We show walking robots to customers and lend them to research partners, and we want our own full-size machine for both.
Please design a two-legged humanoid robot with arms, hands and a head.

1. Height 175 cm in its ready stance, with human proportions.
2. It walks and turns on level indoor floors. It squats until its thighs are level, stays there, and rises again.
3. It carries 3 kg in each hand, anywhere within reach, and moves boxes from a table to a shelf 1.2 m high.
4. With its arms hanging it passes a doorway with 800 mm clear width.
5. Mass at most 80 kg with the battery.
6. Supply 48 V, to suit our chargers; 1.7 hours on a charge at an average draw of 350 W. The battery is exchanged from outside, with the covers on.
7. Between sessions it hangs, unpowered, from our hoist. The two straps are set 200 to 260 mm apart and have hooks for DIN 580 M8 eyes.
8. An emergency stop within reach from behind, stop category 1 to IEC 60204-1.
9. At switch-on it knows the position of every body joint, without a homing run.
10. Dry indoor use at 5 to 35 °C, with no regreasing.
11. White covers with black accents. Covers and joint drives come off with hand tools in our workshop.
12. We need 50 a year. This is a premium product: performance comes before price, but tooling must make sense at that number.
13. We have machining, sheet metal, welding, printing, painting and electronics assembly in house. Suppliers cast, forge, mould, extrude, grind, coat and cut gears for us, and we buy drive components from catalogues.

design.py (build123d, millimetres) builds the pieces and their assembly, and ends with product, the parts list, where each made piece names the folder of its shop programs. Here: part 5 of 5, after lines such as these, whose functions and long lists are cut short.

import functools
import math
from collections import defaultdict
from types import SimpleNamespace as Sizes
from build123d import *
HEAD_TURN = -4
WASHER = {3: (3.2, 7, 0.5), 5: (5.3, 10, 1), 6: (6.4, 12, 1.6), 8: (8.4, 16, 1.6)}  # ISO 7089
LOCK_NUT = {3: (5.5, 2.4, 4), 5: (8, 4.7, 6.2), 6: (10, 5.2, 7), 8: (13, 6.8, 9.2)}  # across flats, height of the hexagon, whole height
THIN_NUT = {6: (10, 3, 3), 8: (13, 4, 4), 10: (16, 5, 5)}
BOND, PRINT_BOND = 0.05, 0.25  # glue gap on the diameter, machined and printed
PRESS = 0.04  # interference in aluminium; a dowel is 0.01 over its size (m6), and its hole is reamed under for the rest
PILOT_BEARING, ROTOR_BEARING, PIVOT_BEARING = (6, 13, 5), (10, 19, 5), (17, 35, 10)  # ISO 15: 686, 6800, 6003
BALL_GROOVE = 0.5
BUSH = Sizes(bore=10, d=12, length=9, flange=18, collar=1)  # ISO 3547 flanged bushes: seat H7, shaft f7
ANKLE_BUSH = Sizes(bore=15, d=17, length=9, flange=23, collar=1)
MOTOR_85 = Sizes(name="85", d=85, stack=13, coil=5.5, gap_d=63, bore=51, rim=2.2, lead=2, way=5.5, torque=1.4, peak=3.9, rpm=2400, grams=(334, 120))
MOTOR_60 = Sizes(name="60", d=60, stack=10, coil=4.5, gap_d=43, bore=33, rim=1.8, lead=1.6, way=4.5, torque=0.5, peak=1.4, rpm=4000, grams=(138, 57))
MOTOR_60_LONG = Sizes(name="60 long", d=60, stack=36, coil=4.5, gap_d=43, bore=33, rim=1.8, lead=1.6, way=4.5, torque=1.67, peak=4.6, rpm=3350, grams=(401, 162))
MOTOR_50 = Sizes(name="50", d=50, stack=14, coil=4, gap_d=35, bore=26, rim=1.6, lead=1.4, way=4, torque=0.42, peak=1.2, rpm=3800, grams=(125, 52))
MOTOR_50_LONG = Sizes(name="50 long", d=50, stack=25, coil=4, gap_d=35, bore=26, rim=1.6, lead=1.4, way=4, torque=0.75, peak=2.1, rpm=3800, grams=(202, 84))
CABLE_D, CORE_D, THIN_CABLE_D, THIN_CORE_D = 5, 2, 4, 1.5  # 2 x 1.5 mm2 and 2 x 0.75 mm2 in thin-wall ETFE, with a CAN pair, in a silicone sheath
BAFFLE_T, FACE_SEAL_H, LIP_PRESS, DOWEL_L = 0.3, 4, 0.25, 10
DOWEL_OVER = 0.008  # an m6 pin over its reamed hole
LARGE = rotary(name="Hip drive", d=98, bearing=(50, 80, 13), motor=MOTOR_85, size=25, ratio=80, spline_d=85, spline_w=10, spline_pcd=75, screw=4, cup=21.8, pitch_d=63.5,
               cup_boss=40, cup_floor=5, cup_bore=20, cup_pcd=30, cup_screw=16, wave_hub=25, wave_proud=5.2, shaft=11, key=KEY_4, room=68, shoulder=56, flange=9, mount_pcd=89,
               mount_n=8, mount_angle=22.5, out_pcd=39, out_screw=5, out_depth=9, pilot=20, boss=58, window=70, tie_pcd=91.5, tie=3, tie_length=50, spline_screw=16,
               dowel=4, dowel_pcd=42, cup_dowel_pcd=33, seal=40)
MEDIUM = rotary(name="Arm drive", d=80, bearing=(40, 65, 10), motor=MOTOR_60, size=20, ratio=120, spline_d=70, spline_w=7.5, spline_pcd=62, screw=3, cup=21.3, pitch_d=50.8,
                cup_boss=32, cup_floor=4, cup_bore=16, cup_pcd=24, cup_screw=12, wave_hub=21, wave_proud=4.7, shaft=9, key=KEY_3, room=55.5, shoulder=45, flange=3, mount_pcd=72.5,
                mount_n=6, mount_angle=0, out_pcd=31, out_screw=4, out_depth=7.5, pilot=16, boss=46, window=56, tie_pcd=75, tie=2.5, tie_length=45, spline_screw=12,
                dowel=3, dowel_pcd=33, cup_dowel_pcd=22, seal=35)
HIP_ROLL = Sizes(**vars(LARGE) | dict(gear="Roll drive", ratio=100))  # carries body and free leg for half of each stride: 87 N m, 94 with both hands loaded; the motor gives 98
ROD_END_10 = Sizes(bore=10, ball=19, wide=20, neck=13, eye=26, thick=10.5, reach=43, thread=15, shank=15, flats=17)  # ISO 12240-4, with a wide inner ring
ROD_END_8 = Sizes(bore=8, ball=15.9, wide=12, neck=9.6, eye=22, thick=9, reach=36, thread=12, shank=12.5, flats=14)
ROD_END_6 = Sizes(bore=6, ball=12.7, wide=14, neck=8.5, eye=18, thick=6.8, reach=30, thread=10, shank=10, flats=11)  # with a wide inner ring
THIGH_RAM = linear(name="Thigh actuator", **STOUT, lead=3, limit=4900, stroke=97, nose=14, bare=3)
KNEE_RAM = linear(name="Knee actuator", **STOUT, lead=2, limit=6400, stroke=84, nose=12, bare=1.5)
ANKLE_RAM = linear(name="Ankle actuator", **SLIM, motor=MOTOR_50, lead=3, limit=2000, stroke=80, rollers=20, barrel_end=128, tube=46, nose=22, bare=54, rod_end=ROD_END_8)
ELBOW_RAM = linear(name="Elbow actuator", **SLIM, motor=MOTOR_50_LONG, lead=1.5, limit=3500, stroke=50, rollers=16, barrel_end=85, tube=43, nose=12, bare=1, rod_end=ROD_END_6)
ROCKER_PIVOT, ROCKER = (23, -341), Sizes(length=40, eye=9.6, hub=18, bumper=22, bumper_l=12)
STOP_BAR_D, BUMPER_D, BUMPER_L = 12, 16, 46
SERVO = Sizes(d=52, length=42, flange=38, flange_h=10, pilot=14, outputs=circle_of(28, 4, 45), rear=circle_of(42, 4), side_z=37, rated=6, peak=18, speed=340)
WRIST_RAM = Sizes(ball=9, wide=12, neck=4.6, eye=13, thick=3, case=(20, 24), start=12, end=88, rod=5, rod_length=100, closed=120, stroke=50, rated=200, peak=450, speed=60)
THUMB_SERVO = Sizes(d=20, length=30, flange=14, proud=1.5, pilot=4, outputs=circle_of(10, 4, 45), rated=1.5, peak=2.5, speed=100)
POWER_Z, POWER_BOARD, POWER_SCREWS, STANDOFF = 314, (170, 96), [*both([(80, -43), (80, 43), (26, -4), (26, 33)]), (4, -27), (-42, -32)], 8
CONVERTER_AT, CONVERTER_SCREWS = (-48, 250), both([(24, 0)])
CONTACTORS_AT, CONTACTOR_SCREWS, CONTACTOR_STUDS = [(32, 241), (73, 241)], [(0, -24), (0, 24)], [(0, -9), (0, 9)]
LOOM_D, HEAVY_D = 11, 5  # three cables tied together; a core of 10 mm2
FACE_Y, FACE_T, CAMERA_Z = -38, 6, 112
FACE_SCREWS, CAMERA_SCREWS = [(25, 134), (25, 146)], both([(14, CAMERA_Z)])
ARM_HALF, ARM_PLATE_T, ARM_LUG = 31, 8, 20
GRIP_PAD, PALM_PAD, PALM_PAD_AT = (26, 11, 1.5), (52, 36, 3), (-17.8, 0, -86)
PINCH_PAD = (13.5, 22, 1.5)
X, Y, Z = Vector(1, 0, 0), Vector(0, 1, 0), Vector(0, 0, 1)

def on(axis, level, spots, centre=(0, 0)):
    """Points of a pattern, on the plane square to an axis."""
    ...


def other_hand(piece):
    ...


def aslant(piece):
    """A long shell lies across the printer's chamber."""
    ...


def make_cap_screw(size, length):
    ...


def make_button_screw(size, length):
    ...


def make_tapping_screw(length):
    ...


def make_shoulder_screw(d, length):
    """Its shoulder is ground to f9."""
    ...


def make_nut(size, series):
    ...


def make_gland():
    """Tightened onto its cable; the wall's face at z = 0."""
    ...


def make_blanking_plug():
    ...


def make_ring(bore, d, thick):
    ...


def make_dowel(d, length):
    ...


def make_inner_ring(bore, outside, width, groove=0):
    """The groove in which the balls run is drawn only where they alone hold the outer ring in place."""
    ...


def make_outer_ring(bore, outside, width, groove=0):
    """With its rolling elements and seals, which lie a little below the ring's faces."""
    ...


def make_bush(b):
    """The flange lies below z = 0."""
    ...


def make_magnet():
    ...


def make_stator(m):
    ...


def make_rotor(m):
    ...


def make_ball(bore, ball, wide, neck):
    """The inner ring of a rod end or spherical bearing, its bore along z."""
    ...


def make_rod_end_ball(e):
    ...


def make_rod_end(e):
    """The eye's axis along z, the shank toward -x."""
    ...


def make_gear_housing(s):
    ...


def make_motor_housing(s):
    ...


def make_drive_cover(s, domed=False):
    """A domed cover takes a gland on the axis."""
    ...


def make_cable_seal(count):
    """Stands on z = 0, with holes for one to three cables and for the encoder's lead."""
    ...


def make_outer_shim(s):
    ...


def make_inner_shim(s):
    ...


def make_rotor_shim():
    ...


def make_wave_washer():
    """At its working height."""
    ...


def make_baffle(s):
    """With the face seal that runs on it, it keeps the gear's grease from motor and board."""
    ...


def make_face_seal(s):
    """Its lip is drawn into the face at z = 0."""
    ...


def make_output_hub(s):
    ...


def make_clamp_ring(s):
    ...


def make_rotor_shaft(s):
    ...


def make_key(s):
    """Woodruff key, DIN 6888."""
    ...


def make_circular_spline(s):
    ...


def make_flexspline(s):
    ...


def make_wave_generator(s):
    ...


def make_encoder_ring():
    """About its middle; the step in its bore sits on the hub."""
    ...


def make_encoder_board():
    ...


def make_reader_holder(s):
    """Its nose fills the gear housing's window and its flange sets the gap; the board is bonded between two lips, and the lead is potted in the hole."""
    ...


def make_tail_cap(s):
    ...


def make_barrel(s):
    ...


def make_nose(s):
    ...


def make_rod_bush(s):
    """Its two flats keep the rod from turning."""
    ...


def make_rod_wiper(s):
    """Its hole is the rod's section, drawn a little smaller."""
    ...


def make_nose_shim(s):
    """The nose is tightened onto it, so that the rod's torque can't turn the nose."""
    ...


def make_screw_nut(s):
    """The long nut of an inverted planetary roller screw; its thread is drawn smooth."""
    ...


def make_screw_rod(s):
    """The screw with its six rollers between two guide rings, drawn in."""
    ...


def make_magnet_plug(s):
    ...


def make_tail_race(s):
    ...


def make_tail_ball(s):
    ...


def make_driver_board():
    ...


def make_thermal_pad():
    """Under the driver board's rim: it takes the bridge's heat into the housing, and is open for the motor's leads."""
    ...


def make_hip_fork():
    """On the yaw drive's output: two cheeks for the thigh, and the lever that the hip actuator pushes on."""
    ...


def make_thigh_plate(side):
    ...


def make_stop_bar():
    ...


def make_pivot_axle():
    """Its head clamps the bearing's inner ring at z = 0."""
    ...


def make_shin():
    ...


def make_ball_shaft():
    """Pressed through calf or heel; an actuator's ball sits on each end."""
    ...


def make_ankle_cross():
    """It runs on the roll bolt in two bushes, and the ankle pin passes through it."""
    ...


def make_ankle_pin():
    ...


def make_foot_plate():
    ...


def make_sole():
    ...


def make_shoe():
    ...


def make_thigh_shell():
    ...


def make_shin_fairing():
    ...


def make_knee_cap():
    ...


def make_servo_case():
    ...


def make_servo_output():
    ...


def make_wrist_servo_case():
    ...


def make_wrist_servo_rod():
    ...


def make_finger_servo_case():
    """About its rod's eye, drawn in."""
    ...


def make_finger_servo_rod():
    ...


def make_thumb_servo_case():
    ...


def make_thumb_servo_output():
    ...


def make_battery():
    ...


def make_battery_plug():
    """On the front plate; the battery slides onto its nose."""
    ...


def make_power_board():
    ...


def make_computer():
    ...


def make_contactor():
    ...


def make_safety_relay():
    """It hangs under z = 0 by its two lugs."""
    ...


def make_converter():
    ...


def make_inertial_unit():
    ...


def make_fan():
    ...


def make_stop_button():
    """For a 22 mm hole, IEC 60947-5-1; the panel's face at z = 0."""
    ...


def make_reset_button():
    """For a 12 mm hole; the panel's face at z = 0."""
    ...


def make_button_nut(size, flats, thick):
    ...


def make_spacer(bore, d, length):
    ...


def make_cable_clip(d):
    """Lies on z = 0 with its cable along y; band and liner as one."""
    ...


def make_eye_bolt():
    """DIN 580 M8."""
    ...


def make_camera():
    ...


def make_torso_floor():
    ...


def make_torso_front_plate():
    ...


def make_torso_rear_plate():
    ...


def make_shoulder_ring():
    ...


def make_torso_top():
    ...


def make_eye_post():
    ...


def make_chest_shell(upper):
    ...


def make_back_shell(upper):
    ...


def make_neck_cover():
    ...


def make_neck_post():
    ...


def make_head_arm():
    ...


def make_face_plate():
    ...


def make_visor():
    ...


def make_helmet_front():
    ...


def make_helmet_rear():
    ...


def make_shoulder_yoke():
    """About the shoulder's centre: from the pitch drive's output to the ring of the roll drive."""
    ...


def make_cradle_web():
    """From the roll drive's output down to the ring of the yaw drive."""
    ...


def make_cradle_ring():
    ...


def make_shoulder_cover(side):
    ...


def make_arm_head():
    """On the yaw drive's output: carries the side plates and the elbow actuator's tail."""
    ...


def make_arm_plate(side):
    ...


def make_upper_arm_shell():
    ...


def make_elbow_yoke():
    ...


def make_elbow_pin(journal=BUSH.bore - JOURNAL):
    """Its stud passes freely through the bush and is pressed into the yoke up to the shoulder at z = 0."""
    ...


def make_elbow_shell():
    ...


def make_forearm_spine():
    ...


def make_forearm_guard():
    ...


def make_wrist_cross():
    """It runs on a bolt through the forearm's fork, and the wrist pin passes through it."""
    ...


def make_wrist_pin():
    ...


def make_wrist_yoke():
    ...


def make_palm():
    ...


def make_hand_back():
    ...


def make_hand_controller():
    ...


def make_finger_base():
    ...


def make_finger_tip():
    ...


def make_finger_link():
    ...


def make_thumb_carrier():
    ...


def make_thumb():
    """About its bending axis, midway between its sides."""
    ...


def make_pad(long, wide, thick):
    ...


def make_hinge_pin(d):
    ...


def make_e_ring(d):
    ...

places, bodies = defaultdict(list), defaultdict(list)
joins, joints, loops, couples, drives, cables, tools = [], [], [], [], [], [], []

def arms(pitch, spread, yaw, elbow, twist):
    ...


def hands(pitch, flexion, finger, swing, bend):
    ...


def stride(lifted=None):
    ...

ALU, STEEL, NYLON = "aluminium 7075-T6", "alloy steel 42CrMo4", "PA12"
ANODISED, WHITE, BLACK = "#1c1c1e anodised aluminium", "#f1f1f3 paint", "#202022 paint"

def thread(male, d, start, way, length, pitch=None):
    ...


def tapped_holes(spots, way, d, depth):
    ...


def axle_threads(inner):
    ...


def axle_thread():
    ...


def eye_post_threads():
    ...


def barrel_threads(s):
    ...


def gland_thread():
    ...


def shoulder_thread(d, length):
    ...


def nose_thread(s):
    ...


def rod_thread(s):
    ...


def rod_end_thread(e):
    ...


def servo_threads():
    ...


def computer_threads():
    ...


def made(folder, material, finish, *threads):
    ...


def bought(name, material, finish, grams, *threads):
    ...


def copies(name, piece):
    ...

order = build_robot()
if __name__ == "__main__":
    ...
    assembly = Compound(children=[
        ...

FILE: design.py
        *copies("Foot plate", make_foot_plate()),  # Foot plate
        *copies("Hip fork", make_hip_fork()),  # Hip fork
        *copies("Shin", make_shin()),  # Shin
        *copies("Thigh plate left", make_thigh_plate(1)),  # Thigh plate left
        *copies("Thigh plate right", make_thigh_plate(-1)),  # Thigh plate right
        *copies("Pivot axle", make_pivot_axle()),  # Pivot axle
        *copies("Stop bar", make_stop_bar()),  # Stop bar
        *copies("Leg bumper", make_ring(STOP_BAR_D + BOND, BUMPER_D, BUMPER_L)),  # Leg bumper
        *copies("Knee bumper", make_ring(ROCKER.hub + BOND, ROCKER.bumper, ROCKER.bumper_l)),  # Knee bumper
        *copies("Ball shaft", make_ball_shaft()),  # Ball shaft
        *copies("Ankle cross", make_ankle_cross()),  # Ankle cross
        *copies("Ankle pin", make_ankle_pin()),  # Ankle pin
        *copies("Sole", make_sole()),  # Sole
        *copies("Shoe", make_shoe()),  # Shoe
        *copies("Thigh shell left", aslant(make_thigh_shell())),  # Thigh shell left
        *copies("Thigh shell right", aslant(other_hand(make_thigh_shell()))),  # Thigh shell right
        *copies("Shin fairing", aslant(make_shin_fairing())),  # Shin fairing
        *copies("Knee cap", make_knee_cap()),  # Knee cap
        *copies("Torso floor", make_torso_floor()),  # Torso floor
        *copies("Torso front plate", make_torso_front_plate()),  # Torso front plate
        *copies("Torso rear plate", make_torso_rear_plate()),  # Torso rear plate
        *copies("Torso top", make_torso_top()),  # Torso top
        *copies("Neck post", make_neck_post()),  # Neck post
        *copies("Head arm", make_head_arm()),  # Head arm
        *copies("Face plate", make_face_plate()),  # Face plate
        *copies("Shoulder ring", make_shoulder_ring()),  # Shoulder ring
        *copies("Shoulder yoke", make_shoulder_yoke()),  # Shoulder yoke
        *copies("Cradle web", make_cradle_web()),  # Cradle web
        *copies("Cradle ring", make_cradle_ring()),  # Cradle ring
        *copies("Arm head", make_arm_head()),  # Arm head
        *copies("Elbow yoke", make_elbow_yoke()),  # Elbow yoke
        *copies("Elbow pin", make_elbow_pin()),  # Elbow pin
        *copies("Arm plate left", make_arm_plate(1)),  # Arm plate left
        *copies("Arm plate right", make_arm_plate(-1)),  # Arm plate right
        *copies("Forearm spine", make_forearm_spine()),  # Forearm spine
        *copies("Wrist yoke", make_wrist_yoke()),  # Wrist yoke
        *copies("Wrist cross", make_wrist_cross()),  # Wrist cross
        *copies("Wrist pin", make_wrist_pin()),  # Wrist pin
        *copies("Eye post", make_eye_post()),  # Eye post
        *copies("Tail spacer", make_spacer(8.1, 11, ARM_LUG - 6.05)),  # Tail spacer
        *copies("Elbow bumper", make_ring(6 + BOND, 10, ARM_PLATE_T)),  # Elbow bumper
        *copies("Finger link", make_finger_link()),  # Finger link
        *copies("Chest shell lower", make_chest_shell(False)),  # Chest shell lower
        *copies("Back shell lower", make_back_shell(False)),  # Back shell lower
        *copies("Chest shell upper", make_chest_shell(True)),  # Chest shell upper
        *copies("Back shell upper", make_back_shell(True)),  # Back shell upper
        *copies("Helmet front", make_helmet_front()),  # Helmet front
        *copies("Helmet rear", make_helmet_rear()),  # Helmet rear
        *copies("Forearm guard", make_forearm_guard()),  # Forearm guard
        *copies("Hand back", make_hand_back()),  # Hand back
        *copies("Upper arm shell left", make_upper_arm_shell()),  # Upper arm shell left
        *copies("Upper arm shell right", other_hand(make_upper_arm_shell())),  # Upper arm shell right
        *copies("Elbow shell left", make_elbow_shell()),  # Elbow shell left
        *copies("Elbow shell right", other_hand(make_elbow_shell())),  # Elbow shell right
        *copies("Visor", make_visor()),  # Visor
        *copies("Neck cover left", make_neck_cover()),  # Neck cover left
        *copies("Neck cover right", other_hand(make_neck_cover())),  # Neck cover right
        *copies("Shoulder cover front left", make_shoulder_cover(-1)),  # Shoulder cover front left
        *copies("Shoulder cover front right", other_hand(make_shoulder_cover(-1))),  # Shoulder cover front right
        *copies("Shoulder cover rear left", make_shoulder_cover(1)),  # Shoulder cover rear left
        *copies("Shoulder cover rear right", other_hand(make_shoulder_cover(1))),  # Shoulder cover rear right
        *copies("Palm left", make_palm()),  # Palm left
        *copies("Palm right", other_hand(make_palm())),  # Palm right
        *copies("Thumb carrier left", make_thumb_carrier()),  # Thumb carrier left
        *copies("Thumb carrier right", other_hand(make_thumb_carrier())),  # Thumb carrier right
        *copies("Finger base", make_finger_base()),  # Finger base
        *copies("Finger tip", make_finger_tip()),  # Finger tip
        *copies("Thumb", make_thumb()),  # Thumb
        *copies("Grip pad", make_pad(*GRIP_PAD)),  # Grip pad
        *copies("Pinch pad", make_pad(*PINCH_PAD)),  # Pinch pad
        *copies("Palm pad", make_pad(*PALM_PAD)),  # Palm pad
        *copies("Joint servo case", make_servo_case()),  # Joint servo case
        *copies("Joint servo output", make_servo_output()),  # Joint servo output
        *copies("Wrist servo case", make_wrist_servo_case()),  # Wrist servo case
        *copies("Wrist servo rod", make_wrist_servo_rod()),  # Wrist servo rod
        *copies("Wrist servo ball", make_ball(3, WRIST_RAM.ball, WRIST_RAM.wide, WRIST_RAM.neck)),  # Wrist servo ball
        *copies("Finger servo case", make_finger_servo_case()),  # Finger servo case
        *copies("Finger servo output", make_finger_servo_rod()),  # Finger servo output
        *copies("Thumb servo case", make_thumb_servo_case()),  # Thumb servo case
        *copies("Thumb servo output", make_thumb_servo_output()),  # Thumb servo output
        *copies("Hand controller", make_hand_controller()),  # Hand controller
        *copies("Battery", make_battery()),  # Battery
        *copies("Battery plug", make_battery_plug()),  # Battery plug
        *copies("Computer", make_computer()),  # Computer
        *copies("Contactor", make_contactor()),  # Contactor
        *copies("Safety relay", make_safety_relay()),  # Safety relay
        *copies("Converter", make_converter()),  # Converter
        *copies("Inertial unit", make_inertial_unit()),  # Inertial unit
        *copies("Fan", make_fan()),  # Fan
        *copies("Depth camera", make_camera()),  # Depth camera
        *copies("Stop button", make_stop_button()),  # Stop button
        *copies("Stop button nut", make_button_nut(22, 28, 5)),  # Stop button nut
        *copies("Reset button", make_reset_button()),  # Reset button
        *copies("Reset button nut", make_button_nut(12, 16, 3)),  # Reset button nut
        *copies("Lifting eye", make_eye_bolt()),  # Lifting eye
        *copies("Board spacer", make_spacer(3.2, 6, STANDOFF)),  # Board spacer
        *copies("Power board", make_power_board()),  # Power board
        *copies("Hip drive gear housing", make_gear_housing(LARGE)),  # Hip drive gear housing
        *copies("Hip drive motor housing", make_motor_housing(LARGE)),  # Hip drive motor housing
        *copies("Hip drive output hub", make_output_hub(LARGE)),  # Hip drive output hub
        *copies("Hip drive rotor shaft", make_rotor_shaft(LARGE)),  # Hip drive rotor shaft
        *copies("Hip drive cover", make_drive_cover(LARGE)),  # Hip drive cover
        *copies("Hip drive clamp ring", make_clamp_ring(LARGE)),  # Hip drive clamp ring
        *copies("Hip drive inner shim", make_inner_shim(LARGE)),  # Hip drive inner shim
        *copies("Hip drive outer shim", make_outer_shim(LARGE)),  # Hip drive outer shim
        *copies("Hip drive baffle", make_baffle(LARGE)),  # Hip drive baffle
        *copies("Hip drive reader holder", make_reader_holder(LARGE)),  # Hip drive reader holder
        *copies("Hip drive circular spline", make_circular_spline(LARGE)),  # Hip drive circular spline
        *copies("Hip drive flexspline", make_flexspline(LARGE)),  # Hip drive flexspline
        *copies("Hip drive wave generator", make_wave_generator(LARGE)),  # Hip drive wave generator
        *copies("Hip drive bearing inner ring", make_inner_ring(*LARGE.bearing)),  # Hip drive bearing inner ring
        *copies("Hip drive bearing outer ring", make_outer_ring(*LARGE.bearing)),  # Hip drive bearing outer ring
        *copies("Hip drive key", make_key(LARGE)),  # Hip drive key
        *copies("Hip drive face seal", make_face_seal(LARGE)),  # Hip drive face seal
        *copies("Arm drive gear housing", make_gear_housing(MEDIUM)),  # Arm drive gear housing
        *copies("Arm drive motor housing", make_motor_housing(MEDIUM)),  # Arm drive motor housing
        *copies("Arm drive output hub", make_output_hub(MEDIUM)),  # Arm drive output hub
        *copies("Arm drive rotor shaft", make_rotor_shaft(MEDIUM)),  # Arm drive rotor shaft
        *copies("Arm drive cover", make_drive_cover(MEDIUM)),  # Arm drive cover
        *copies("Shoulder roll cover", make_drive_cover(MEDIUM, domed=True)),  # Shoulder roll cover
        *copies("Arm drive clamp ring", make_clamp_ring(MEDIUM)),  # Arm drive clamp ring
        *copies("Arm drive inner shim", make_inner_shim(MEDIUM)),  # Arm drive inner shim
        *copies("Arm drive outer shim", make_outer_shim(MEDIUM)),  # Arm drive outer shim
        *copies("Arm drive baffle", make_baffle(MEDIUM)),  # Arm drive baffle
        *copies("Arm drive reader holder", make_reader_holder(MEDIUM)),  # Arm drive reader holder
        *copies("Arm drive circular spline", make_circular_spline(MEDIUM)),  # Arm drive circular spline
        *copies("Arm drive flexspline", make_flexspline(MEDIUM)),  # Arm drive flexspline
        *copies("Arm drive wave generator", make_wave_generator(MEDIUM)),  # Arm drive wave generator
        *copies("Arm drive bearing inner ring", make_inner_ring(*MEDIUM.bearing)),  # Arm drive bearing inner ring
        *copies("Arm drive bearing outer ring", make_outer_ring(*MEDIUM.bearing)),  # Arm drive bearing outer ring
        *copies("Arm drive key", make_key(MEDIUM)),  # Arm drive key
        *copies("Arm drive face seal", make_face_seal(MEDIUM)),  # Arm drive face seal
        *copies("Roll drive circular spline", make_circular_spline(HIP_ROLL)),  # Roll drive circular spline
        *copies("Roll drive flexspline", make_flexspline(HIP_ROLL)),  # Roll drive flexspline
        *copies("Roll drive wave generator", make_wave_generator(HIP_ROLL)),  # Roll drive wave generator
        *copies("Encoder ring", make_encoder_ring()),  # Encoder ring
        *copies("Encoder board", make_encoder_board()),  # Encoder board
        *copies("Rotor shim", make_rotor_shim()),  # Rotor shim
        *copies("Wave washer", make_wave_washer()),  # Wave washer
        *copies("Thigh actuator barrel", make_barrel(THIGH_RAM)),  # Thigh actuator barrel
        *copies("Thigh actuator nose", make_nose(THIGH_RAM)),  # Thigh actuator nose

        *copies("Thigh actuator nut", make_screw_nut(THIGH_RAM)),  # Thigh actuator nut
        *copies("Thigh actuator rod", make_screw_rod(THIGH_RAM)),  # Thigh actuator rod
        *copies("Knee actuator nose", make_nose(KNEE_RAM)),  # Knee actuator nose
        *copies("Knee actuator nut", make_screw_nut(KNEE_RAM)),  # Knee actuator nut
        *copies("Knee actuator rod", make_screw_rod(KNEE_RAM)),  # Knee actuator rod
        *copies("Ankle actuator barrel", make_barrel(ANKLE_RAM)),  # Ankle actuator barrel
        *copies("Ankle actuator nose", make_nose(ANKLE_RAM)),  # Ankle actuator nose
        *copies("Ankle actuator nut", make_screw_nut(ANKLE_RAM)),  # Ankle actuator nut
        *copies("Ankle actuator rod", make_screw_rod(ANKLE_RAM)),  # Ankle actuator rod
        *copies("Elbow actuator barrel", make_barrel(ELBOW_RAM)),  # Elbow actuator barrel
        *copies("Elbow actuator nose", make_nose(ELBOW_RAM)),  # Elbow actuator nose
        *copies("Elbow actuator nut", make_screw_nut(ELBOW_RAM)),  # Elbow actuator nut
        *copies("Elbow actuator rod", make_screw_rod(ELBOW_RAM)),  # Elbow actuator rod
        *copies("Thigh tail cap", make_tail_cap(THIGH_RAM)),  # Thigh tail cap
        *copies("Thigh magnet plug", make_magnet_plug(THIGH_RAM)),  # Thigh magnet plug
        *copies("Thigh thrust bearing inner ring", make_inner_ring(*THIGH_RAM.bearing)),  # Thigh thrust bearing inner ring
        *copies("Thigh thrust bearing outer ring", make_outer_ring(*THIGH_RAM.bearing)),  # Thigh thrust bearing outer ring
        *copies("Thigh tail bearing inner ring", make_tail_ball(THIGH_RAM)),  # Thigh tail bearing inner ring
        *copies("Thigh tail bearing outer ring", make_tail_race(THIGH_RAM)),  # Thigh tail bearing outer ring
        *copies("Thigh rod bush", make_rod_bush(THIGH_RAM)),  # Thigh rod bush
        *copies("Thigh rod wiper", make_rod_wiper(THIGH_RAM)),  # Thigh rod wiper
        *copies("Thigh nose shim", make_nose_shim(THIGH_RAM)),  # Thigh nose shim
        *copies("Slim tail cap", make_tail_cap(ANKLE_RAM)),  # Slim tail cap
        *copies("Slim magnet plug", make_magnet_plug(ANKLE_RAM)),  # Slim magnet plug
        *copies("Slim thrust bearing inner ring", make_inner_ring(*ANKLE_RAM.bearing)),  # Slim thrust bearing inner ring
        *copies("Slim thrust bearing outer ring", make_outer_ring(*ANKLE_RAM.bearing)),  # Slim thrust bearing outer ring
        *copies("Slim tail bearing inner ring", make_tail_ball(ANKLE_RAM)),  # Slim tail bearing inner ring
        *copies("Slim tail bearing outer ring", make_tail_race(ANKLE_RAM)),  # Slim tail bearing outer ring
        *copies("Slim rod bush", make_rod_bush(ANKLE_RAM)),  # Slim rod bush
        *copies("Slim rod wiper", make_rod_wiper(ANKLE_RAM)),  # Slim rod wiper
        *copies("Slim nose shim", make_nose_shim(ANKLE_RAM)),  # Slim nose shim
        *copies("Stator 85", make_stator(MOTOR_85)),  # Stator 85
        *copies("Rotor 85", make_rotor(MOTOR_85)),  # Rotor 85
        *copies("Stator 60", make_stator(MOTOR_60)),  # Stator 60
        *copies("Rotor 60", make_rotor(MOTOR_60)),  # Rotor 60
        *copies("Stator 60 long", make_stator(MOTOR_60_LONG)),  # Stator 60 long
        *copies("Rotor 60 long", make_rotor(MOTOR_60_LONG)),  # Rotor 60 long
        *copies("Stator 50", make_stator(MOTOR_50)),  # Stator 50
        *copies("Rotor 50", make_rotor(MOTOR_50)),  # Rotor 50
        *copies("Stator 50 long", make_stator(MOTOR_50_LONG)),  # Stator 50 long
        *copies("Rotor 50 long", make_rotor(MOTOR_50_LONG)),  # Rotor 50 long
        *copies("Rod end M10", make_rod_end(ROD_END_10)),  # Rod end M10
        *copies("Rod end M10 ball", make_rod_end_ball(ROD_END_10)),  # Rod end M10 ball
        *copies("Rod end M8", make_rod_end(ROD_END_8)),  # Rod end M8
        *copies("Rod end M8 ball", make_rod_end_ball(ROD_END_8)),  # Rod end M8 ball
        *copies("Rod end M6", make_rod_end(ROD_END_6)),  # Rod end M6
        *copies("Rod end M6 ball", make_rod_end_ball(ROD_END_6)),  # Rod end M6 ball
        *copies("Driver board", make_driver_board()),  # Driver board
        *copies("Thermal pad", make_thermal_pad()),  # Thermal pad
        *copies("Encoder magnet", make_magnet()),  # Encoder magnet
        *copies("Pilot bearing inner ring", make_inner_ring(*PILOT_BEARING)),  # Pilot bearing inner ring
        *copies("Pilot bearing outer ring", make_outer_ring(*PILOT_BEARING)),  # Pilot bearing outer ring
        *copies("Rotor bearing inner ring", make_inner_ring(*ROTOR_BEARING, BALL_GROOVE)),  # Rotor bearing inner ring
        *copies("Rotor bearing outer ring", make_outer_ring(*ROTOR_BEARING, BALL_GROOVE)),  # Rotor bearing outer ring
        *copies("Pivot bearing inner ring", make_inner_ring(*PIVOT_BEARING)),  # Pivot bearing inner ring
        *copies("Pivot bearing outer ring", make_outer_ring(*PIVOT_BEARING)),  # Pivot bearing outer ring
        *copies("Cable gland", make_gland()),  # Cable gland
        *copies("Blanking plug", make_blanking_plug()),  # Blanking plug
        *copies("Cable seal 1", make_cable_seal(1)),  # Cable seal 1
        *copies("Cable seal 2", make_cable_seal(2)),  # Cable seal 2
        *copies("Cable seal 3", make_cable_seal(3)),  # Cable seal 3
        *copies("Cable clip 5", make_cable_clip(CABLE_D)),  # Cable clip 5
        *copies("Cable clip 11", make_cable_clip(LOOM_D)),  # Cable clip 11
        *copies("Flanged bush", make_bush(BUSH)),  # Flanged bush
        *copies("Ankle bush", make_bush(ANKLE_BUSH)),  # Ankle bush
        *copies("Tapping screw", make_tapping_screw(13)),  # Tapping screw
        *copies("Button screw M3x8", make_button_screw(3, 8)),  # Button screw M3x8
        *copies("Button screw M5x6", make_button_screw(5, 6)),  # Button screw M5x6
        *copies("Spring pin 2x8", make_dowel(2 + PRESS, 8)),  # Spring pin 2x8
        *copies("Spring pin 2x16", make_dowel(2 + PRESS, 16)),  # Spring pin 2x16
        *copies("Hinge pin 2", make_hinge_pin(2)),  # Hinge pin 2
        *copies("E-ring 1.5", make_e_ring(2)),  # E-ring 1.5
        *copies("Hinge pin 3", make_hinge_pin(3)),  # Hinge pin 3
        *copies("E-ring 2.3", make_e_ring(3)),  # E-ring 2.3
        *copies("Dowel 2x16", make_dowel(2, 16)),  # Dowel 2x16
        *copies("Dowel 3x10", make_dowel(3 + DOWEL_OVER, DOWEL_L)),  # Dowel 3x10
        *copies("Dowel 4x10", make_dowel(4 + DOWEL_OVER, DOWEL_L)),  # Dowel 4x10
        *copies("Dowel 6x20", make_dowel(6, 20)),  # Dowel 6x20
        *copies("Shoulder screw 4x20", make_shoulder_screw(4, 20)),  # Shoulder screw 4x20
        *copies("Shoulder screw 6x40", make_shoulder_screw(6, 40)),  # Shoulder screw 6x40
        *copies("Shoulder screw 8x50", make_shoulder_screw(8, 50)),  # Shoulder screw 8x50
        *copies("Shoulder screw 10x40", make_shoulder_screw(10, 40)),  # Shoulder screw 10x40
        *copies("Shoulder screw 10x50", make_shoulder_screw(10, 50)),  # Shoulder screw 10x50
        *copies("Shoulder screw 10x80", make_shoulder_screw(10, 80)),  # Shoulder screw 10x80
        *copies("Washer M3", make_ring(*WASHER[3])),  # Washer M3
        *copies("Washer M5", make_ring(*WASHER[5])),  # Washer M5
        *copies("Washer M6", make_ring(*WASHER[6])),  # Washer M6
        *copies("Washer M8", make_ring(*WASHER[8])),  # Washer M8
        *copies("Lock nut M3", make_nut(3, LOCK_NUT)),  # Lock nut M3
        *copies("Lock nut M5", make_nut(5, LOCK_NUT)),  # Lock nut M5
        *copies("Lock nut M6", make_nut(6, LOCK_NUT)),  # Lock nut M6
        *copies("Lock nut M8", make_nut(8, LOCK_NUT)),  # Lock nut M8
        *copies("Thin nut M6", make_nut(6, THIN_NUT)),  # Thin nut M6
        *copies("Thin nut M8", make_nut(8, THIN_NUT)),  # Thin nut M8
        *copies("Thin nut M10", make_nut(10, THIN_NUT)),  # Thin nut M10
        *copies("Screw M2x5", make_cap_screw(2, 5)),  # Screw M2x5
        *copies("Screw M2x10", make_cap_screw(2, 10)),  # Screw M2x10
        *copies("Screw M2x20", make_cap_screw(2, 20)),  # Screw M2x20
        *copies("Screw M2.5x20", make_cap_screw(2.5, 20)),  # Screw M2.5x20
        *copies("Screw M2.5x45", make_cap_screw(2.5, 45)),  # Screw M2.5x45
        *copies("Screw M3x8", make_cap_screw(3, 8)),  # Screw M3x8
        *copies("Screw M3x10", make_cap_screw(3, 10)),  # Screw M3x10
        *copies("Screw M3x12", make_cap_screw(3, 12)),  # Screw M3x12
        *copies("Screw M3x14", make_cap_screw(3, 14)),  # Screw M3x14
        *copies("Screw M3x16", make_cap_screw(3, 16)),  # Screw M3x16
        *copies("Screw M3x20", make_cap_screw(3, 20)),  # Screw M3x20
        *copies("Screw M3x50", make_cap_screw(3, 50)),  # Screw M3x50
        *copies("Screw M4x10", make_cap_screw(4, 10)),  # Screw M4x10
        *copies("Screw M4x12", make_cap_screw(4, 12)),  # Screw M4x12
        *copies("Screw M4x14", make_cap_screw(4, 14)),  # Screw M4x14
        *copies("Screw M4x16", make_cap_screw(4, 16)),  # Screw M4x16
        *copies("Screw M4x20", make_cap_screw(4, 20)),  # Screw M4x20
        *copies("Screw M4x30", make_cap_screw(4, 30)),  # Screw M4x30
        *copies("Screw M5x8", make_cap_screw(5, 8)),  # Screw M5x8
        *copies("Screw M5x12", make_cap_screw(5, 12)),  # Screw M5x12
        *copies("Screw M5x16", make_cap_screw(5, 16)),  # Screw M5x16
        *copies("Screw M5x20", make_cap_screw(5, 20)),  # Screw M5x20
        *copies("Screw M5x25", make_cap_screw(5, 25)),  # Screw M5x25
        *copies("Screw M5x40", make_cap_screw(5, 40)),  # Screw M5x40
    ])
    product = {
        "name": "Full-size humanoid biped robot, 175 cm",
        "yearly": 50,
        "pieces": {
            "Pelvis plate": made("pelvis_plate", ALU, ANODISED),
            "Pelvis front": made("pelvis_front", ALU, ANODISED),
            "Waist plate": made("waist_plate", ALU, ANODISED),
            "Pelvis floor": made("pelvis_floor", ALU, ANODISED),
            "Waist collar": made("waist_collar", ALU, ANODISED),
            "Hip bracket": made("hip_bracket", ALU, ANODISED),
            "Hip strap": made("hip_strap", ALU, ANODISED),
            "Thigh bridge": made("thigh_bridge", ALU, ANODISED),
            "Knee rocker": made("knee_rocker", ALU, ANODISED),
            "Knee link": made("knee_link", ALU, ANODISED),
            "Ankle bracket": made("ankle_bracket", ALU, ANODISED),
            "Foot plate": made("foot_plate", ALU, ANODISED),
            "Hip fork": made("hip_fork", ALU, ANODISED, *axle_threads(24)),
            "Shin": made("shin", ALU, ANODISED, *axle_threads(10)),
            "Thigh plate left": made("thigh_plate_left", ALU, ANODISED),
            "Thigh plate right": made("thigh_plate_right", ALU, ANODISED),
            "Pivot axle": made("pivot_axle", STEEL, "blackened steel", axle_thread()),
            "Stop bar": made("stop_bar", STEEL, "blackened steel"),
            "Leg bumper": bought("polyurethane bumper sleeve 12 x 16 x 46, 95 Shore A", "polyurethane rubber", "black rubber", 5),
            "Knee bumper": bought("polyurethane bumper sleeve 18 x 22 x 12, 95 Shore A", "polyurethane rubber", "black rubber", 1.8),
            "Ball shaft": made("ball_shaft", STEEL, "steel"),
            "Ankle cross": made("ankle_cross", STEEL, "blackened steel"),
            "Ankle pin": made("ankle_pin", STEEL, "blackened steel"),
            "Sole": made("sole", "rubber", "#2a2a2c rubber"),
            "Shoe": made("shoe", NYLON, "#3a3a3e paint"),
            "Thigh shell left": made("thigh_shell_left", NYLON, WHITE),
            "Thigh shell right": made("thigh_shell_right", NYLON, WHITE),
            "Shin fairing": made("shin_fairing", NYLON, WHITE),
            "Knee cap": made("knee_cap", NYLON, BLACK),
            "Torso floor": made("torso_floor", "aluminium 6061-T6", ANODISED),
            "Torso front plate": made("torso_front_plate", "aluminium 6061-T6", ANODISED),
            "Torso rear plate": made("torso_rear_plate", "aluminium 6061-T6", ANODISED),
            "Torso top": made("torso_top", "aluminium 6061-T6", ANODISED),
            "Neck post": made("neck_post", "aluminium 6061-T6", ANODISED),
            "Head arm": made("head_arm", "aluminium 6061-T6", ANODISED),
            "Face plate": made("face_plate", "aluminium 6061-T6", ANODISED),
            "Shoulder ring": made("shoulder_ring", ALU, ANODISED),
            "Shoulder yoke": made("shoulder_yoke", ALU, ANODISED),
            "Cradle web": made("cradle_web", ALU, ANODISED),
            "Cradle ring": made("cradle_ring", ALU, ANODISED),
            "Arm head": made("arm_head", ALU, ANODISED),
            "Elbow yoke": made("elbow_yoke", ALU, ANODISED),
            "Elbow pin": made("elbow_pin", STEEL, "blackened steel"),
            "Arm plate left": made("arm_plate_left", ALU, ANODISED),
            "Arm plate right": made("arm_plate_right", ALU, ANODISED),
            "Forearm spine": made("forearm_spine", ALU, ANODISED),
            "Wrist yoke": made("wrist_yoke", ALU, "aluminium"),
            "Wrist cross": made("wrist_cross", STEEL, "blackened steel"),
            "Wrist pin": made("wrist_pin", STEEL, "blackened steel"),
            "Eye post": made("eye_post", "stainless steel 303", "stainless steel", *eye_post_threads()),
            "Tail spacer": made("tail_spacer", ALU, "aluminium"),
            "Elbow bumper": bought("polyurethane bumper sleeve 6 x 10 x 8, 95 Shore A", "polyurethane rubber", "black rubber", 0.5),
            "Finger link": made("finger_link", "stainless steel 304", "stainless steel"),
            "Chest shell lower": made("chest_shell_lower", NYLON, WHITE),
            "Back shell lower": made("back_shell_lower", NYLON, WHITE),
            "Chest shell upper": made("chest_shell_upper", NYLON, WHITE),
            "Back shell upper": made("back_shell_upper", NYLON, WHITE),
            "Helmet front": made("helmet_front", NYLON, WHITE),
            "Helmet rear": made("helmet_rear", NYLON, WHITE),
            "Forearm guard": made("forearm_guard", NYLON, WHITE),
            "Hand back": made("hand_back", NYLON, WHITE),
            "Upper arm shell left": made("upper_arm_shell_left", NYLON, WHITE),
            "Upper arm shell right": made("upper_arm_shell_right", NYLON, WHITE),
            "Elbow shell left": made("elbow_shell_left", NYLON, WHITE),
            "Elbow shell right": made("elbow_shell_right", NYLON, WHITE),
            "Visor": made("visor", "resin", "#0b0b10 plastic"),
            "Neck cover left": made("neck_cover_left", NYLON, BLACK),
            "Neck cover right": made("neck_cover_right", NYLON, BLACK),
            "Shoulder cover front left": made("shoulder_cover_front_left", NYLON, BLACK),
            "Shoulder cover front right": made("shoulder_cover_front_right", NYLON, BLACK),
            "Shoulder cover rear left": made("shoulder_cover_rear_left", NYLON, BLACK),
            "Shoulder cover rear right": made("shoulder_cover_rear_right", NYLON, BLACK),
            "Palm left": made("palm_left", NYLON, BLACK),
            "Palm right": made("palm_right", NYLON, BLACK),
            "Thumb carrier left": made("thumb_carrier_left", NYLON, BLACK),
            "Thumb carrier right": made("thumb_carrier_right", NYLON, BLACK),
            "Finger base": made("finger_base", NYLON, BLACK),
            "Finger tip": made("finger_tip", NYLON, BLACK),
            "Thumb": made("thumb", NYLON, BLACK),
            "Grip pad": made("grip_pad", "rubber", "#2a2a2c rubber"),
            "Pinch pad": made("pinch_pad", "rubber", "#2a2a2c rubber"),
            "Palm pad": made("palm_pad", "rubber", "#2a2a2c rubber"),
            "Joint servo case": bought("servo actuator 52 x 42, planetary 36 to 1, 48 V, 6 N m, 18 N m peak, with two encoders, absolute at the output, CAN driver and two bus sockets", "aluminium and steel", "#1c1c1e anodised aluminium", 300, *servo_threads()),
            "Joint servo output": bought("servo actuator 52 x 42, planetary 36 to 1, 48 V, 6 N m, 18 N m peak, with two encoders, absolute at the output, CAN driver and two bus sockets", "steel", "steel", 70, *tapped_holes(on("z", 0, SERVO.outputs), Z, 4, 8)),
            "Wrist servo case": bought("linear servo actuator with roller screw and ball eyes, 48 V, 200 N, stroke 50, with absolute encoder, CAN driver and two bus sockets", "aluminium and steel", "#1c1c1e anodised aluminium", 110),
            "Wrist servo rod": bought("linear servo actuator with roller screw and ball eyes, 48 V, 200 N, stroke 50, with absolute encoder, CAN driver and two bus sockets", "steel", "bright steel", 15),
            "Wrist servo ball": bought("linear servo actuator with roller screw and ball eyes, 48 V, 200 N, stroke 50, with absolute encoder, CAN driver and two bus sockets", "steel", "chrome", 2.7),
            "Finger servo case": bought("micro linear servo actuator 12 x 18, 12 V 4 W, 120 N, 200 N peak, stroke 12, with tail eye, encoder and driver", "aluminium and steel", "#1c1c1e anodised aluminium", 32),
            "Finger servo output": bought("micro linear servo actuator 12 x 18, 12 V 4 W, 120 N, 200 N peak, stroke 12, with tail eye, encoder and driver", "steel", "bright steel", 4),
            "Thumb servo case": bought("micro servo gear motor 20 x 30, 12 V 5 W, 1.5 N m, with output flange, encoder and driver", "aluminium and steel", "#1c1c1e anodised aluminium", 42),
            "Thumb servo output": bought("micro servo gear motor 20 x 30, 12 V 5 W, 1.5 N m, with output flange, encoder and driver", "steel", "bright steel", 7, *tapped_holes(on("z", -THUMB_SERVO.proud, THUMB_SERVO.outputs), Z, 2, 5)),
            "Hand controller": bought("servo bus module, CAN to six servos, 48 V in, 12 V 3 A out, limited to 1 A a servo", "potted electronics", "black plastic", 7),
            "Battery": bought("lithium-ion battery pack 48 V 15 Ah, 720 Wh, with BMS protection, thermistor, 60 A fuse and switch", "lithium cells in an ABS case", "#2a2a2c plastic", 5600),
            "Battery plug": bought("blind-mate battery connector, 2 poles, 60 V 80 A", "PBT and copper", "black plastic", 45),
            "Computer": bought("embedded computer 24 V 45 W, with five CAN FD ports, USB and radio link", "aluminium and electronics", "#45474c anodised aluminium", 650, *computer_threads()),
            "Contactor": bought("DC contactor 60 V 100 A, coil 24 V 3 W, with suppressor and mirror contact", "PA6 and copper", "black plastic", 190, *tapped_holes(on("y", 0, CONTACTOR_SCREWS), Y, 4, 9)),
            "Safety relay": bought("safety relay 22.5 mm with screw lugs, 24 V 2 W, two channels, monitored reset and feedback loop, one contact at once and two 2 s late, ISO 13849 category 3", "PA6 and electronics", "yellow plastic", 220),
            "Converter": bought("DC-DC converter 48 V to 24 V, 240 W, fused", "aluminium, potted", "aluminium", 290, *tapped_holes(on("y", 0, CONVERTER_SCREWS), Y, 4, 9)),
            "Inertial unit": bought("inertial measurement unit, 6 axes, USB 5 V", "aluminium and electronics", "#d9701a anodised aluminium", 25),
            "Fan": bought("axial fan 60 x 15, 24 V 2 W", "PBT", "black plastic", 35),
            "Depth camera": bought("stereo depth camera 90 x 25 x 25, USB 5 V 3 W", "aluminium and electronics", "aluminium", 75, *tapped_holes(on("y", 0, CAMERA_SCREWS, (0, -CAMERA_Z)), -Y, 3, 6)),
            "Stop button": bought("emergency stop button, short body, 22 mm, 2 NC, 24 V 3 A", "PA6", "red plastic", 40, thread(True, 22, (0, 0, 0), -Z, 16, 1)),
            "Stop button nut": bought("emergency stop button, short body, 22 mm, 2 NC, 24 V 3 A", "PA6", "black plastic", 2, thread(False, 22, (0, 0, 0), -Z, 5, 1)),
            "Reset button": bought("push button, momentary, 12 mm, 1 NO, 24 V 1 A", "PA6", "blue plastic", 6, thread(True, 12, (0, 0, 0), -Z, 14, 0.75)),
            "Reset button nut": bought("push button, momentary, 12 mm, 1 NO, 24 V 1 A", "PA6", "black plastic", 0.4, thread(False, 12, (0, 0, 0), -Z, 3, 0.75)),
            "Lifting eye": bought("lifting eye bolt DIN 580 M8, stainless", "stainless steel", "stainless steel", 50, thread(True, 8, (0, 0, 0), -Z, 13)),
            "Board spacer": bought("round spacer 3.2 x 6 x 8", "aluminium", "aluminium", 0.4),
            "Power board": made("power_board", "FR4", "green"),
            "Hip drive gear housing": made("hip_drive_gear_housing", ALU, ANODISED),
            "Hip drive motor housing": made("hip_drive_motor_housing", ALU, ANODISED),
            "Hip drive output hub": made("hip_drive_output_hub", ALU, ANODISED),
            "Hip drive rotor shaft": made("hip_drive_rotor_shaft", ALU, "aluminium"),
            "Hip drive cover": made("hip_drive_cover", ALU, ANODISED),
            "Hip drive clamp ring": made("hip_drive_clamp_ring", "stainless steel 304", "stainless steel"),
            "Hip drive inner shim": made("hip_drive_inner_shim", "stainless steel 304", "stainless steel"),
            "Hip drive outer shim": made("hip_drive_outer_shim", "stainless steel 304", "stainless steel"),
            "Hip drive baffle": made("hip_drive_baffle", "stainless steel 304", "stainless steel"),
            "Hip drive reader holder": made("hip_drive_reader_holder", ALU, ANODISED),
            "Hip drive circular spline": bought("strain wave reducer set, cup type, size 25, 80 to 1, 63 N m, four dowel holes in the boss", "alloy steel", "bright steel", 210),
            "Hip drive flexspline": bought("strain wave reducer set, cup type, size 25, 80 to 1, 63 N m, four dowel holes in the boss", "alloy steel", "bright steel", 84),
            "Hip drive wave generator": bought("strain wave reducer set, cup type, size 25, 80 to 1, 63 N m, four dowel holes in the boss", "alloy steel", "bright steel", 126),
            "Hip drive bearing inner ring": bought("crossed roller bearing 50 x 80 x 13, sealed, 20.9 kN", "bearing steel", "ground steel", 113),
            "Hip drive bearing outer ring": bought("crossed roller bearing 50 x 80 x 13, sealed, 20.9 kN", "bearing steel", "ground steel", 157),
            "Hip drive key": bought("Woodruff key DIN 6888 4 x 5", "steel", "steel", 1.5),
            "Hip drive face seal": bought("axial face seal 25 x 40 x 4, NBR", "NBR rubber", "black rubber", 3),
            "Arm drive gear housing": made("arm_drive_gear_housing", ALU, ANODISED),
            "Arm drive motor housing": made("arm_drive_motor_housing", ALU, ANODISED),
            "Arm drive output hub": made("arm_drive_output_hub", ALU, ANODISED),
            "Arm drive rotor shaft": made("arm_drive_rotor_shaft", ALU, "aluminium"),
            "Arm drive cover": made("arm_drive_cover", ALU, ANODISED),
            "Shoulder roll cover": made("shoulder_roll_cover", ALU, ANODISED),
            "Arm drive clamp ring": made("arm_drive_clamp_ring", "stainless steel 304", "stainless steel"),
            "Arm drive inner shim": made("arm_drive_inner_shim", "stainless steel 304", "stainless steel"),
            "Arm drive outer shim": made("arm_drive_outer_shim", "stainless steel 304", "stainless steel"),
            "Arm drive baffle": made("arm_drive_baffle", "stainless steel 304", "stainless steel"),
            "Arm drive reader holder": made("arm_drive_reader_holder", ALU, ANODISED),
            "Arm drive circular spline": bought("strain wave reducer set, cup type, size 20, 120 to 1, 40 N m, four dowel holes in the boss", "alloy steel", "bright steel", 140),
            "Arm drive flexspline": bought("strain wave reducer set, cup type, size 20, 120 to 1, 40 N m, four dowel holes in the boss", "alloy steel", "bright steel", 56),
            "Arm drive wave generator": bought("strain wave reducer set, cup type, size 20, 120 to 1, 40 N m, four dowel holes in the boss", "alloy steel", "bright steel", 84),
            "Arm drive bearing inner ring": bought("crossed roller bearing 40 x 65 x 10, sealed, 10.6 kN", "bearing steel", "ground steel", 63),
            "Arm drive bearing outer ring": bought("crossed roller bearing 40 x 65 x 10, sealed, 10.6 kN", "bearing steel", "ground steel", 87),
            "Arm drive key": bought("Woodruff key DIN 6888 3 x 3.7", "steel", "steel", 0.6),
            "Arm drive face seal": bought("axial face seal 21 x 35 x 4, NBR", "NBR rubber", "black rubber", 2),
            "Roll drive circular spline": bought("strain wave reducer set, cup type, high-torque series, size 25, 100 to 1, 87 N m, four dowel holes in the boss", "alloy steel", "bright steel", 210),
            "Roll drive flexspline": bought("strain wave reducer set, cup type, high-torque series, size 25, 100 to 1, 87 N m, four dowel holes in the boss", "alloy steel", "bright steel", 84),
            "Roll drive wave generator": bought("strain wave reducer set, cup type, high-torque series, size 25, 100 to 1, 87 N m, four dowel holes in the boss", "alloy steel", "bright steel", 126),
            "Encoder ring": bought("magnetic encoder ring 60 x 52 x 7, radial, two nonius tracks of 64 and 63 pole pairs, pitch 1.5", "stainless steel with a rubber-bonded ferrite rim", "dark grey steel", 31),
            "Encoder board": made("encoder_board", "FR4", "green"),
            "Rotor shim": made("rotor_shim", "stainless steel 304", "stainless steel"),
            "Wave washer": bought("wave spring washer for bearing 625, 15.6 x 12.8 x 0.2, 20 N", "spring steel", "bright steel", 0.1) | {"flexible": True},
            "Thigh actuator barrel": made("thigh_actuator_barrel", ALU, ANODISED, *barrel_threads(THIGH_RAM)),
            "Thigh actuator nose": made("thigh_actuator_nose", ALU, ANODISED, nose_thread(THIGH_RAM)),
            "Thigh actuator nut": bought("inverted planetary roller screw 12 x 3, stroke 97", "bearing steel", "ground steel", 395),
            "Thigh actuator rod": bought("inverted planetary roller screw 12 x 3, stroke 97", "bearing steel", "ground steel", 160, rod_thread(THIGH_RAM)),
            "Knee actuator nose": made("knee_actuator_nose", ALU, ANODISED, nose_thread(KNEE_RAM)),
            "Knee actuator nut": bought("inverted planetary roller screw 12 x 2, stroke 84", "bearing steel", "ground steel", 360),
            "Knee actuator rod": bought("inverted planetary roller screw 12 x 2, stroke 84", "bearing steel", "ground steel", 147, rod_thread(KNEE_RAM)),
            "Ankle actuator barrel": made("ankle_actuator_barrel", ALU, ANODISED, *barrel_threads(ANKLE_RAM)),
            "Ankle actuator nose": made("ankle_actuator_nose", ALU, ANODISED, nose_thread(ANKLE_RAM)),
            "Ankle actuator nut": bought("inverted planetary roller screw 10 x 3, stroke 80", "bearing steel", "ground steel", 200),
            "Ankle actuator rod": bought("inverted planetary roller screw 10 x 3, stroke 80", "bearing steel", "ground steel", 120, rod_thread(ANKLE_RAM)),
            "Elbow actuator barrel": made("elbow_actuator_barrel", ALU, ANODISED, *barrel_threads(ELBOW_RAM)),
            "Elbow actuator nose": made("elbow_actuator_nose", ALU, ANODISED, nose_thread(ELBOW_RAM)),
            "Elbow actuator nut": bought("inverted planetary roller screw 10 x 1.5, stroke 50", "bearing steel", "ground steel", 141),
            "Elbow actuator rod": bought("inverted planetary roller screw 10 x 1.5, stroke 50", "bearing steel", "ground steel", 60, rod_thread(ELBOW_RAM)),
            "Thigh tail cap": made("thigh_tail_cap", ALU, ANODISED),
            "Thigh magnet plug": made("thigh_magnet_plug", ALU, "aluminium"),
            "Thigh thrust bearing inner ring": bought("angular contact ball bearing 71905, 25 x 42 x 9, 5.6 kN", "bearing steel", "ground steel", 15),
            "Thigh thrust bearing outer ring": bought("angular contact ball bearing 71905, 25 x 42 x 9, 5.6 kN", "bearing steel", "ground steel", 27),
            "Thigh tail bearing inner ring": bought("spherical plain bearing 10 x 22 x 12", "bearing steel", "chrome", 15),
            "Thigh tail bearing outer ring": bought("spherical plain bearing 10 x 22 x 12", "bearing steel", "steel", 7),
            "Thigh rod bush": made("thigh_rod_bush", "phosphor bronze", "bronze"),
            "Thigh rod wiper": made("thigh_rod_wiper", "rubber", "black rubber"),
            "Thigh nose shim": made("thigh_nose_shim", "stainless steel 304", "stainless steel"),
            "Slim tail cap": made("slim_tail_cap", ALU, ANODISED),
            "Slim magnet plug": made("slim_magnet_plug", ALU, "aluminium"),
            "Slim thrust bearing inner ring": bought("angular contact ball bearing 71904, 20 x 37 x 9, 4.5 kN", "bearing steel", "ground steel", 13),
            "Slim thrust bearing outer ring": bought("angular contact ball bearing 71904, 20 x 37 x 9, 4.5 kN", "bearing steel", "ground steel", 23),
            "Slim tail bearing inner ring": bought("spherical plain bearing 8 x 16 x 12", "bearing steel", "chrome", 5),
            "Slim tail bearing outer ring": bought("spherical plain bearing 8 x 16 x 12", "bearing steel", "steel", 4),
            "Slim rod bush": made("slim_rod_bush", "phosphor bronze", "bronze"),
            "Slim rod wiper": made("slim_rod_wiper", "rubber", "black rubber"),
            "Slim nose shim": made("slim_nose_shim", "stainless steel 304", "stainless steel"),
            "Stator 85": bought("frameless brushless motor 85 x 13 with thermistor, 48 V, 1.4 N m", "laminated steel and copper", "copper", MOTOR_85.grams[0]),
            "Rotor 85": bought("frameless brushless motor 85 x 13 with thermistor, 48 V, 1.4 N m", "steel ring with neodymium magnets", "nickel", MOTOR_85.grams[1]),
            "Stator 60": bought("frameless brushless motor 60 x 10 with thermistor, 48 V, 0.5 N m", "laminated steel and copper", "copper", MOTOR_60.grams[0]),
            "Rotor 60": bought("frameless brushless motor 60 x 10 with thermistor, 48 V, 0.5 N m", "steel ring with neodymium magnets", "nickel", MOTOR_60.grams[1]),
            "Stator 60 long": bought("frameless brushless motor 60 x 36 with thermistor, 48 V, 1.67 N m", "laminated steel and copper", "copper", MOTOR_60_LONG.grams[0]),
            "Rotor 60 long": bought("frameless brushless motor 60 x 36 with thermistor, 48 V, 1.67 N m", "steel ring with neodymium magnets", "nickel", MOTOR_60_LONG.grams[1]),
            "Stator 50": bought("frameless brushless motor 50 x 14 with thermistor, 48 V, 0.42 N m", "laminated steel and copper", "copper", MOTOR_50.grams[0]),
            "Rotor 50": bought("frameless brushless motor 50 x 14 with thermistor, 48 V, 0.42 N m", "steel ring with neodymium magnets", "nickel", MOTOR_50.grams[1]),
            "Stator 50 long": bought("frameless brushless motor 50 x 25 with thermistor, 48 V, 0.75 N m", "laminated steel and copper", "copper", MOTOR_50_LONG.grams[0]),
            "Rotor 50 long": bought("frameless brushless motor 50 x 25 with thermistor, 48 V, 0.75 N m", "steel ring with neodymium magnets", "nickel", MOTOR_50_LONG.grams[1]),
            "Rod end M10": bought("rod end with necked ball, tapped M10, 14 kN", "zinc steel", "zinc steel", 56, rod_end_thread(ROD_END_10)),
            "Rod end M10 ball": bought("rod end with necked ball, tapped M10, 14 kN", "bearing steel", "chrome", 19),
            "Rod end M8": bought("rod end with necked ball, tapped M8, 10 kN", "zinc steel", "zinc steel", 35, rod_end_thread(ROD_END_8)),
            "Rod end M8 ball": bought("rod end with necked ball, tapped M8, 10 kN", "bearing steel", "chrome", 10),
            "Rod end M6": bought("rod end with necked ball, tapped M6, 6.8 kN", "zinc steel", "zinc steel", 19, rod_end_thread(ROD_END_6)),
            "Rod end M6 ball": bought("rod end with necked ball, tapped M6, 6.8 kN", "bearing steel", "chrome", 6),
            "Driver board": made("driver_board", "FR4", "green"),
            "Thermal pad": made("thermal_pad", "silicone", "grey rubber"),
            "Encoder magnet": bought("encoder magnet 6 x 2.5, diametric", "ferrite", "dark grey", 0.4),
            "Pilot bearing inner ring": {"bought": "BEARING 686"},
            "Pilot bearing outer ring": {"bought": "BEARING 686"},
            "Rotor bearing inner ring": {"bought": "BEARING 6800"},
            "Rotor bearing outer ring": {"bought": "BEARING 6800"},
            "Pivot bearing inner ring": {"bought": "BEARING 6003"},
            "Pivot bearing outer ring": {"bought": "BEARING 6003"},
            "Cable gland": bought("miniature cable gland M8, nickel-plated brass, grips 3.5 to 5.5 mm", "brass", "nickel", 6, gland_thread()),
            "Blanking plug": bought("blanking plug M8, nickel-plated brass", "brass", "nickel", 4, gland_thread()),
            "Cable seal 1": made("cable_seal_1", "rubber", "black rubber"),
            "Cable seal 2": made("cable_seal_2", "rubber", "black rubber"),
            "Cable seal 3": made("cable_seal_3", "rubber", "black rubber"),
            "Cable clip 5": bought("rubber-lined steel P-clip for a 5 mm cable, band 12 wide, M5 hole", "zinc steel and rubber", "zinc steel", 5),
            "Cable clip 11": bought("rubber-lined steel P-clip for an 11 mm loom, band 12 wide, M5 hole", "zinc steel and rubber", "zinc steel", 7),
            "Flanged bush": bought("flanged composite bush 10 x 12 x 9, PTFE lined", "bronze", "bronze", 3),
            "Ankle bush": bought("flanged composite bush 15 x 17 x 9, PTFE lined", "mild steel strip with sintered bronze and PTFE lining", "tin-plated steel", 4.8),
            "Tapping screw": {"bought": "TAPPING 2.9x13"},
            "Button screw M3x8": {"bought": "ISO7380 M3x8 with thread lock"},
            "Button screw M5x6": {"bought": "ISO7380 M5x6 with thread lock"},
            "Spring pin 2x8": bought("coiled spring pin 2 x 8, light duty, ISO 8751", "spring steel", "steel", 0.1),
            "Spring pin 2x16": bought("coiled spring pin 2 x 16, light duty, ISO 8751", "spring steel", "steel", 0.2),
            "Hinge pin 2": bought("ground hinge pin 2 h8, 82 between its two ring grooves", "hardened steel", "ground steel", 2.1),
            "E-ring 1.5": {"bought": "DIN6799 1.5"},
            "Hinge pin 3": bought("ground hinge pin 3 h8, 82 between its two ring grooves", "hardened steel", "ground steel", 4.7),
            "E-ring 2.3": {"bought": "DIN6799 2.3"},
            "Dowel 2x16": bought("hardened dowel pin 2 m6 x 16, steel, ISO 8734", "hardened steel", "ground steel", 0.4),
            "Dowel 3x10": bought("hardened dowel pin 3 m6 x 10, steel, ISO 8734", "hardened steel", "ground steel", 0.6),
            "Dowel 4x10": bought("hardened dowel pin 4 m6 x 10, steel, ISO 8734", "hardened steel", "ground steel", 1),
            "Dowel 6x20": bought("hardened dowel pin 6 m6 x 20, steel, ISO 8734", "hardened steel", "ground steel", 4.4),
            "Shoulder screw 4x20": bought("shoulder screw 4 f9 x 20, M3, class 12.9", "hardened steel", "blackened steel", 3.2, shoulder_thread(4, 20)),
            "Shoulder screw 6x40": bought("shoulder screw 6 f9 x 40, M5, class 12.9", "hardened steel", "blackened steel", 13, shoulder_thread(6, 40)),
            "Shoulder screw 8x50": bought("shoulder screw 8 f9 x 50, M6, class 12.9", "hardened steel", "blackened steel", 27, shoulder_thread(8, 50)),
            "Shoulder screw 10x40": bought("shoulder screw 10 f9 x 40, M8, class 12.9", "hardened steel", "blackened steel", 40, shoulder_thread(10, 40)),
            "Shoulder screw 10x50": bought("shoulder screw 10 f9 x 50, M8, class 12.9", "hardened steel", "blackened steel", 46, shoulder_thread(10, 50)),
            "Shoulder screw 10x80": bought("shoulder screw 10 f9 x 80, M8, class 12.9", "hardened steel", "blackened steel", 64, shoulder_thread(10, 80)),
            "Washer M3": {"bought": "ISO7089 M3"},
            "Washer M5": {"bought": "ISO7089 M5"},
            "Washer M6": {"bought": "ISO7089 M6"},
            "Washer M8": {"bought": "ISO7089 M8"},
            "Lock nut M3": {"bought": "ISO10511 M3"},
            "Lock nut M5": {"bought": "ISO7040 M5"},
            "Lock nut M6": {"bought": "ISO7040 M6"},
            "Lock nut M8": {"bought": "ISO7040 M8"},
            "Thin nut M6": {"bought": "ISO4035 M6"},
            "Thin nut M8": {"bought": "ISO4035 M8"},
            "Thin nut M10": {"bought": "ISO4035 M10"},
            "Screw M2x5": {"bought": "ISO4762 M2x5 with thread lock"},
            "Screw M2x10": {"bought": "ISO4762 M2x10 with thread lock"},
            "Screw M2x20": {"bought": "ISO4762 M2x20 with thread lock"},
            "Screw M2.5x20": {"bought": "ISO4762 M2.5x20 with thread lock"},
            "Screw M2.5x45": {"bought": "ISO4762 M2.5x45 with thread lock"},
            "Screw M3x8": {"bought": "ISO4762 M3x8 with thread lock"},
            "Screw M3x10": {"bought": "ISO4762 M3x10 with thread lock"},
            "Screw M3x12": {"bought": "ISO4762 M3x12 with thread lock"},
            "Screw M3x14": {"bought": "ISO4762 M3x14 with thread lock"},
            "Screw M3x16": {"bought": "ISO4762 M3x16 with thread lock"},
            "Screw M3x20": {"bought": "ISO4762 M3x20 with thread lock"},
            "Screw M3x50": {"bought": "ISO4762 M3x50 with thread lock"},
            "Screw M4x10": {"bought": "ISO4762 M4x10 with thread lock"},
            "Screw M4x12": {"bought": "ISO4762 M4x12 with thread lock"},
            "Screw M4x14": {"bought": "ISO4762 M4x14 with thread lock"},
            "Screw M4x16": {"bought": "ISO4762 M4x16 with thread lock"},
            "Screw M4x20": {"bought": "ISO4762 M4x20 with thread lock"},
            "Screw M4x30": {"bought": "ISO4762 M4x30 with thread lock"},
            "Screw M5x8": {"bought": "ISO4762 M5x8 with thread lock"},
            "Screw M5x12": {"bought": "ISO4762 M5x12 with thread lock"},
            "Screw M5x16": {"bought": "ISO4762 M5x16 with thread lock"},
            "Screw M5x20": {"bought": "ISO4762 M5x20 with thread lock"},
            "Screw M5x25": {"bought": "ISO4762 M5x25 with thread lock"},
            "Screw M5x40": {"bought": "ISO4762 M5x40 with thread lock"},
        },
        "bodies": dict(bodies),
        "joins": joins,
        "joints": joints,
        "loops": loops,
        "couples": couples,
        "drives": drives,
        "tools": tools,
        "balances": True,  # unpowered it hangs by its two eyes from a hoist, which is no part of it
        # Rails
        #   48 V battery, 15 Ah, 60 A fuse: blind-mate plug (80 A), 10 mm2 with ring lugs, two contactors in a row (100 A), studs of the power board (160 A and more), 14 branches.
        #     The controller keeps their sum under 60 A, and under 120 A for a second. The battery's plus has an M5 lug, which the rail's M6 and the minus's M8 stud don't take
        #     13 have a 25 A fuse, an XT60 plug and 2 x 1.5 mm2 (200 C): on each side shoulder pitch, arm, hip pitch, knee, ankles, and hip roll with yaw; and the waist. The neck has 7.5 A and 2 x 0.75 mm2
        #   24 V, 10 A from the converter (own 10 A fuse, ahead of the contactors), 102 W in all: computers (3 A fuse each), fans (1 A), safety relay and coils (1 A); no motor hangs on it
        #     It comes in by 4 x 0.5 mm2 and a four-pole Mini-Fit Jr. plug (two contacts a pole, 12 A), which fits no other socket; the computers' leads have two-pole JST VH plugs
        #   12 V, 3 A from each hand controller; 12 V, 5 V and 3.3 V on each driver board; 3.3 V from that 5 V on each encoder board; 5 V by USB from the computers
        # Loads
        #   21 frameless motors with their thermistors: each on the driver board in its own housing (12 A lasting, 35 A for a second; 4 W through the thermal pad), by the lead way in the rear wall
        #   rated and peak phase currents, as limited for the gears: knee 12 and 18 A, hip pitch 12 and 21 A, hip roll, hip yaw and waist 6.5 and 16 A, shoulders 5.2 and 11 A, elbows 7.9 and 11 A, ankles 4.4 and 13 A
        #   rated and peak sums on a branch: hip pitch or knee 12 and 21 A, hip 13 and 32 A, ankles 9 and 26 A, arm 22 and 39 A
        #   hip cable: roll, then yaw. Ankle cable: outer, then inner actuator. Arm cable: shoulder roll, arm yaw, elbow. Each board has a pair of holes for the cable in and one for the cable on
        #   forearm cable, 48 V, 2 x 0.75 mm2, from the 7 A tap of the arm yaw board and the third pair of its CAN socket: in and out of twist servo and wrist servos to the hand controller;
        #     a servo lead to each finger and two to the thumb
        #   every cable has four cores, 48 V, ground and a CAN pair; seven CAN FD buses of two branches each, terminated at their far ends, reach the computers by a lead from the power board
        #   rotor encoders on the driver boards count 46 turns without power, so the screws (42 turns at most) know their place at once; 11 encoder boards: a lead along the housing to the same driver
        #   neck servos (drivers built in): the neck branch; depth camera and inertial unit: USB; fans: their sockets on the power board
        # Stop, category 1 of IEC 60204-1
        #   both contacts of the stop button go to the safety relay. It tells the computer at once to crouch, and 2 s later opens each contactor's coil by a contact of its own, whatever the computer does
        #   it stays open until the button is released and reset is pressed, and takes no reset unless both mirror contacts show their contactors open
        #   at each start the computer sees that the rail is dead and that neither contactor alone feeds it, precharges it for 0.3 s, and pulls both in
        #   no axis has a brake; with the contactors open, what the motors give back goes through diodes to the battery
        # Each cable has a keyed power plug and a CAN plug just outside its drive; these plugs aren't drawn
        "cables": cables,
        "order": order,
        "show": [
            {"move": stride("left") | arms(20, 14, -8, 30, 12) | hands(-10, -20, 0, 60, -20) | {"waist yaw": 10, "neck yaw": -HEAD_TURN, "neck pitch": 10}, "seconds": 1.8},
            {"move": stride("right") | arms(38, 8, 16, 54, 12) | hands(0, -10, 15, 60, -10) | {"waist yaw": -10, "neck yaw": -12, "neck pitch": 18}, "seconds": 2},
            {"move": stride() | arms(70, 8, 23, 42, 12) | hands(18, -10, 15, 60, -10) | {"waist yaw": 16, "neck yaw": 16, "neck pitch": -13}, "seconds": 2},
        ],
        "spec": {"grams": 65000, "size": [None, None, 1750], "volts": 48, "watts": 350, "run_hours": 1.7},
    }
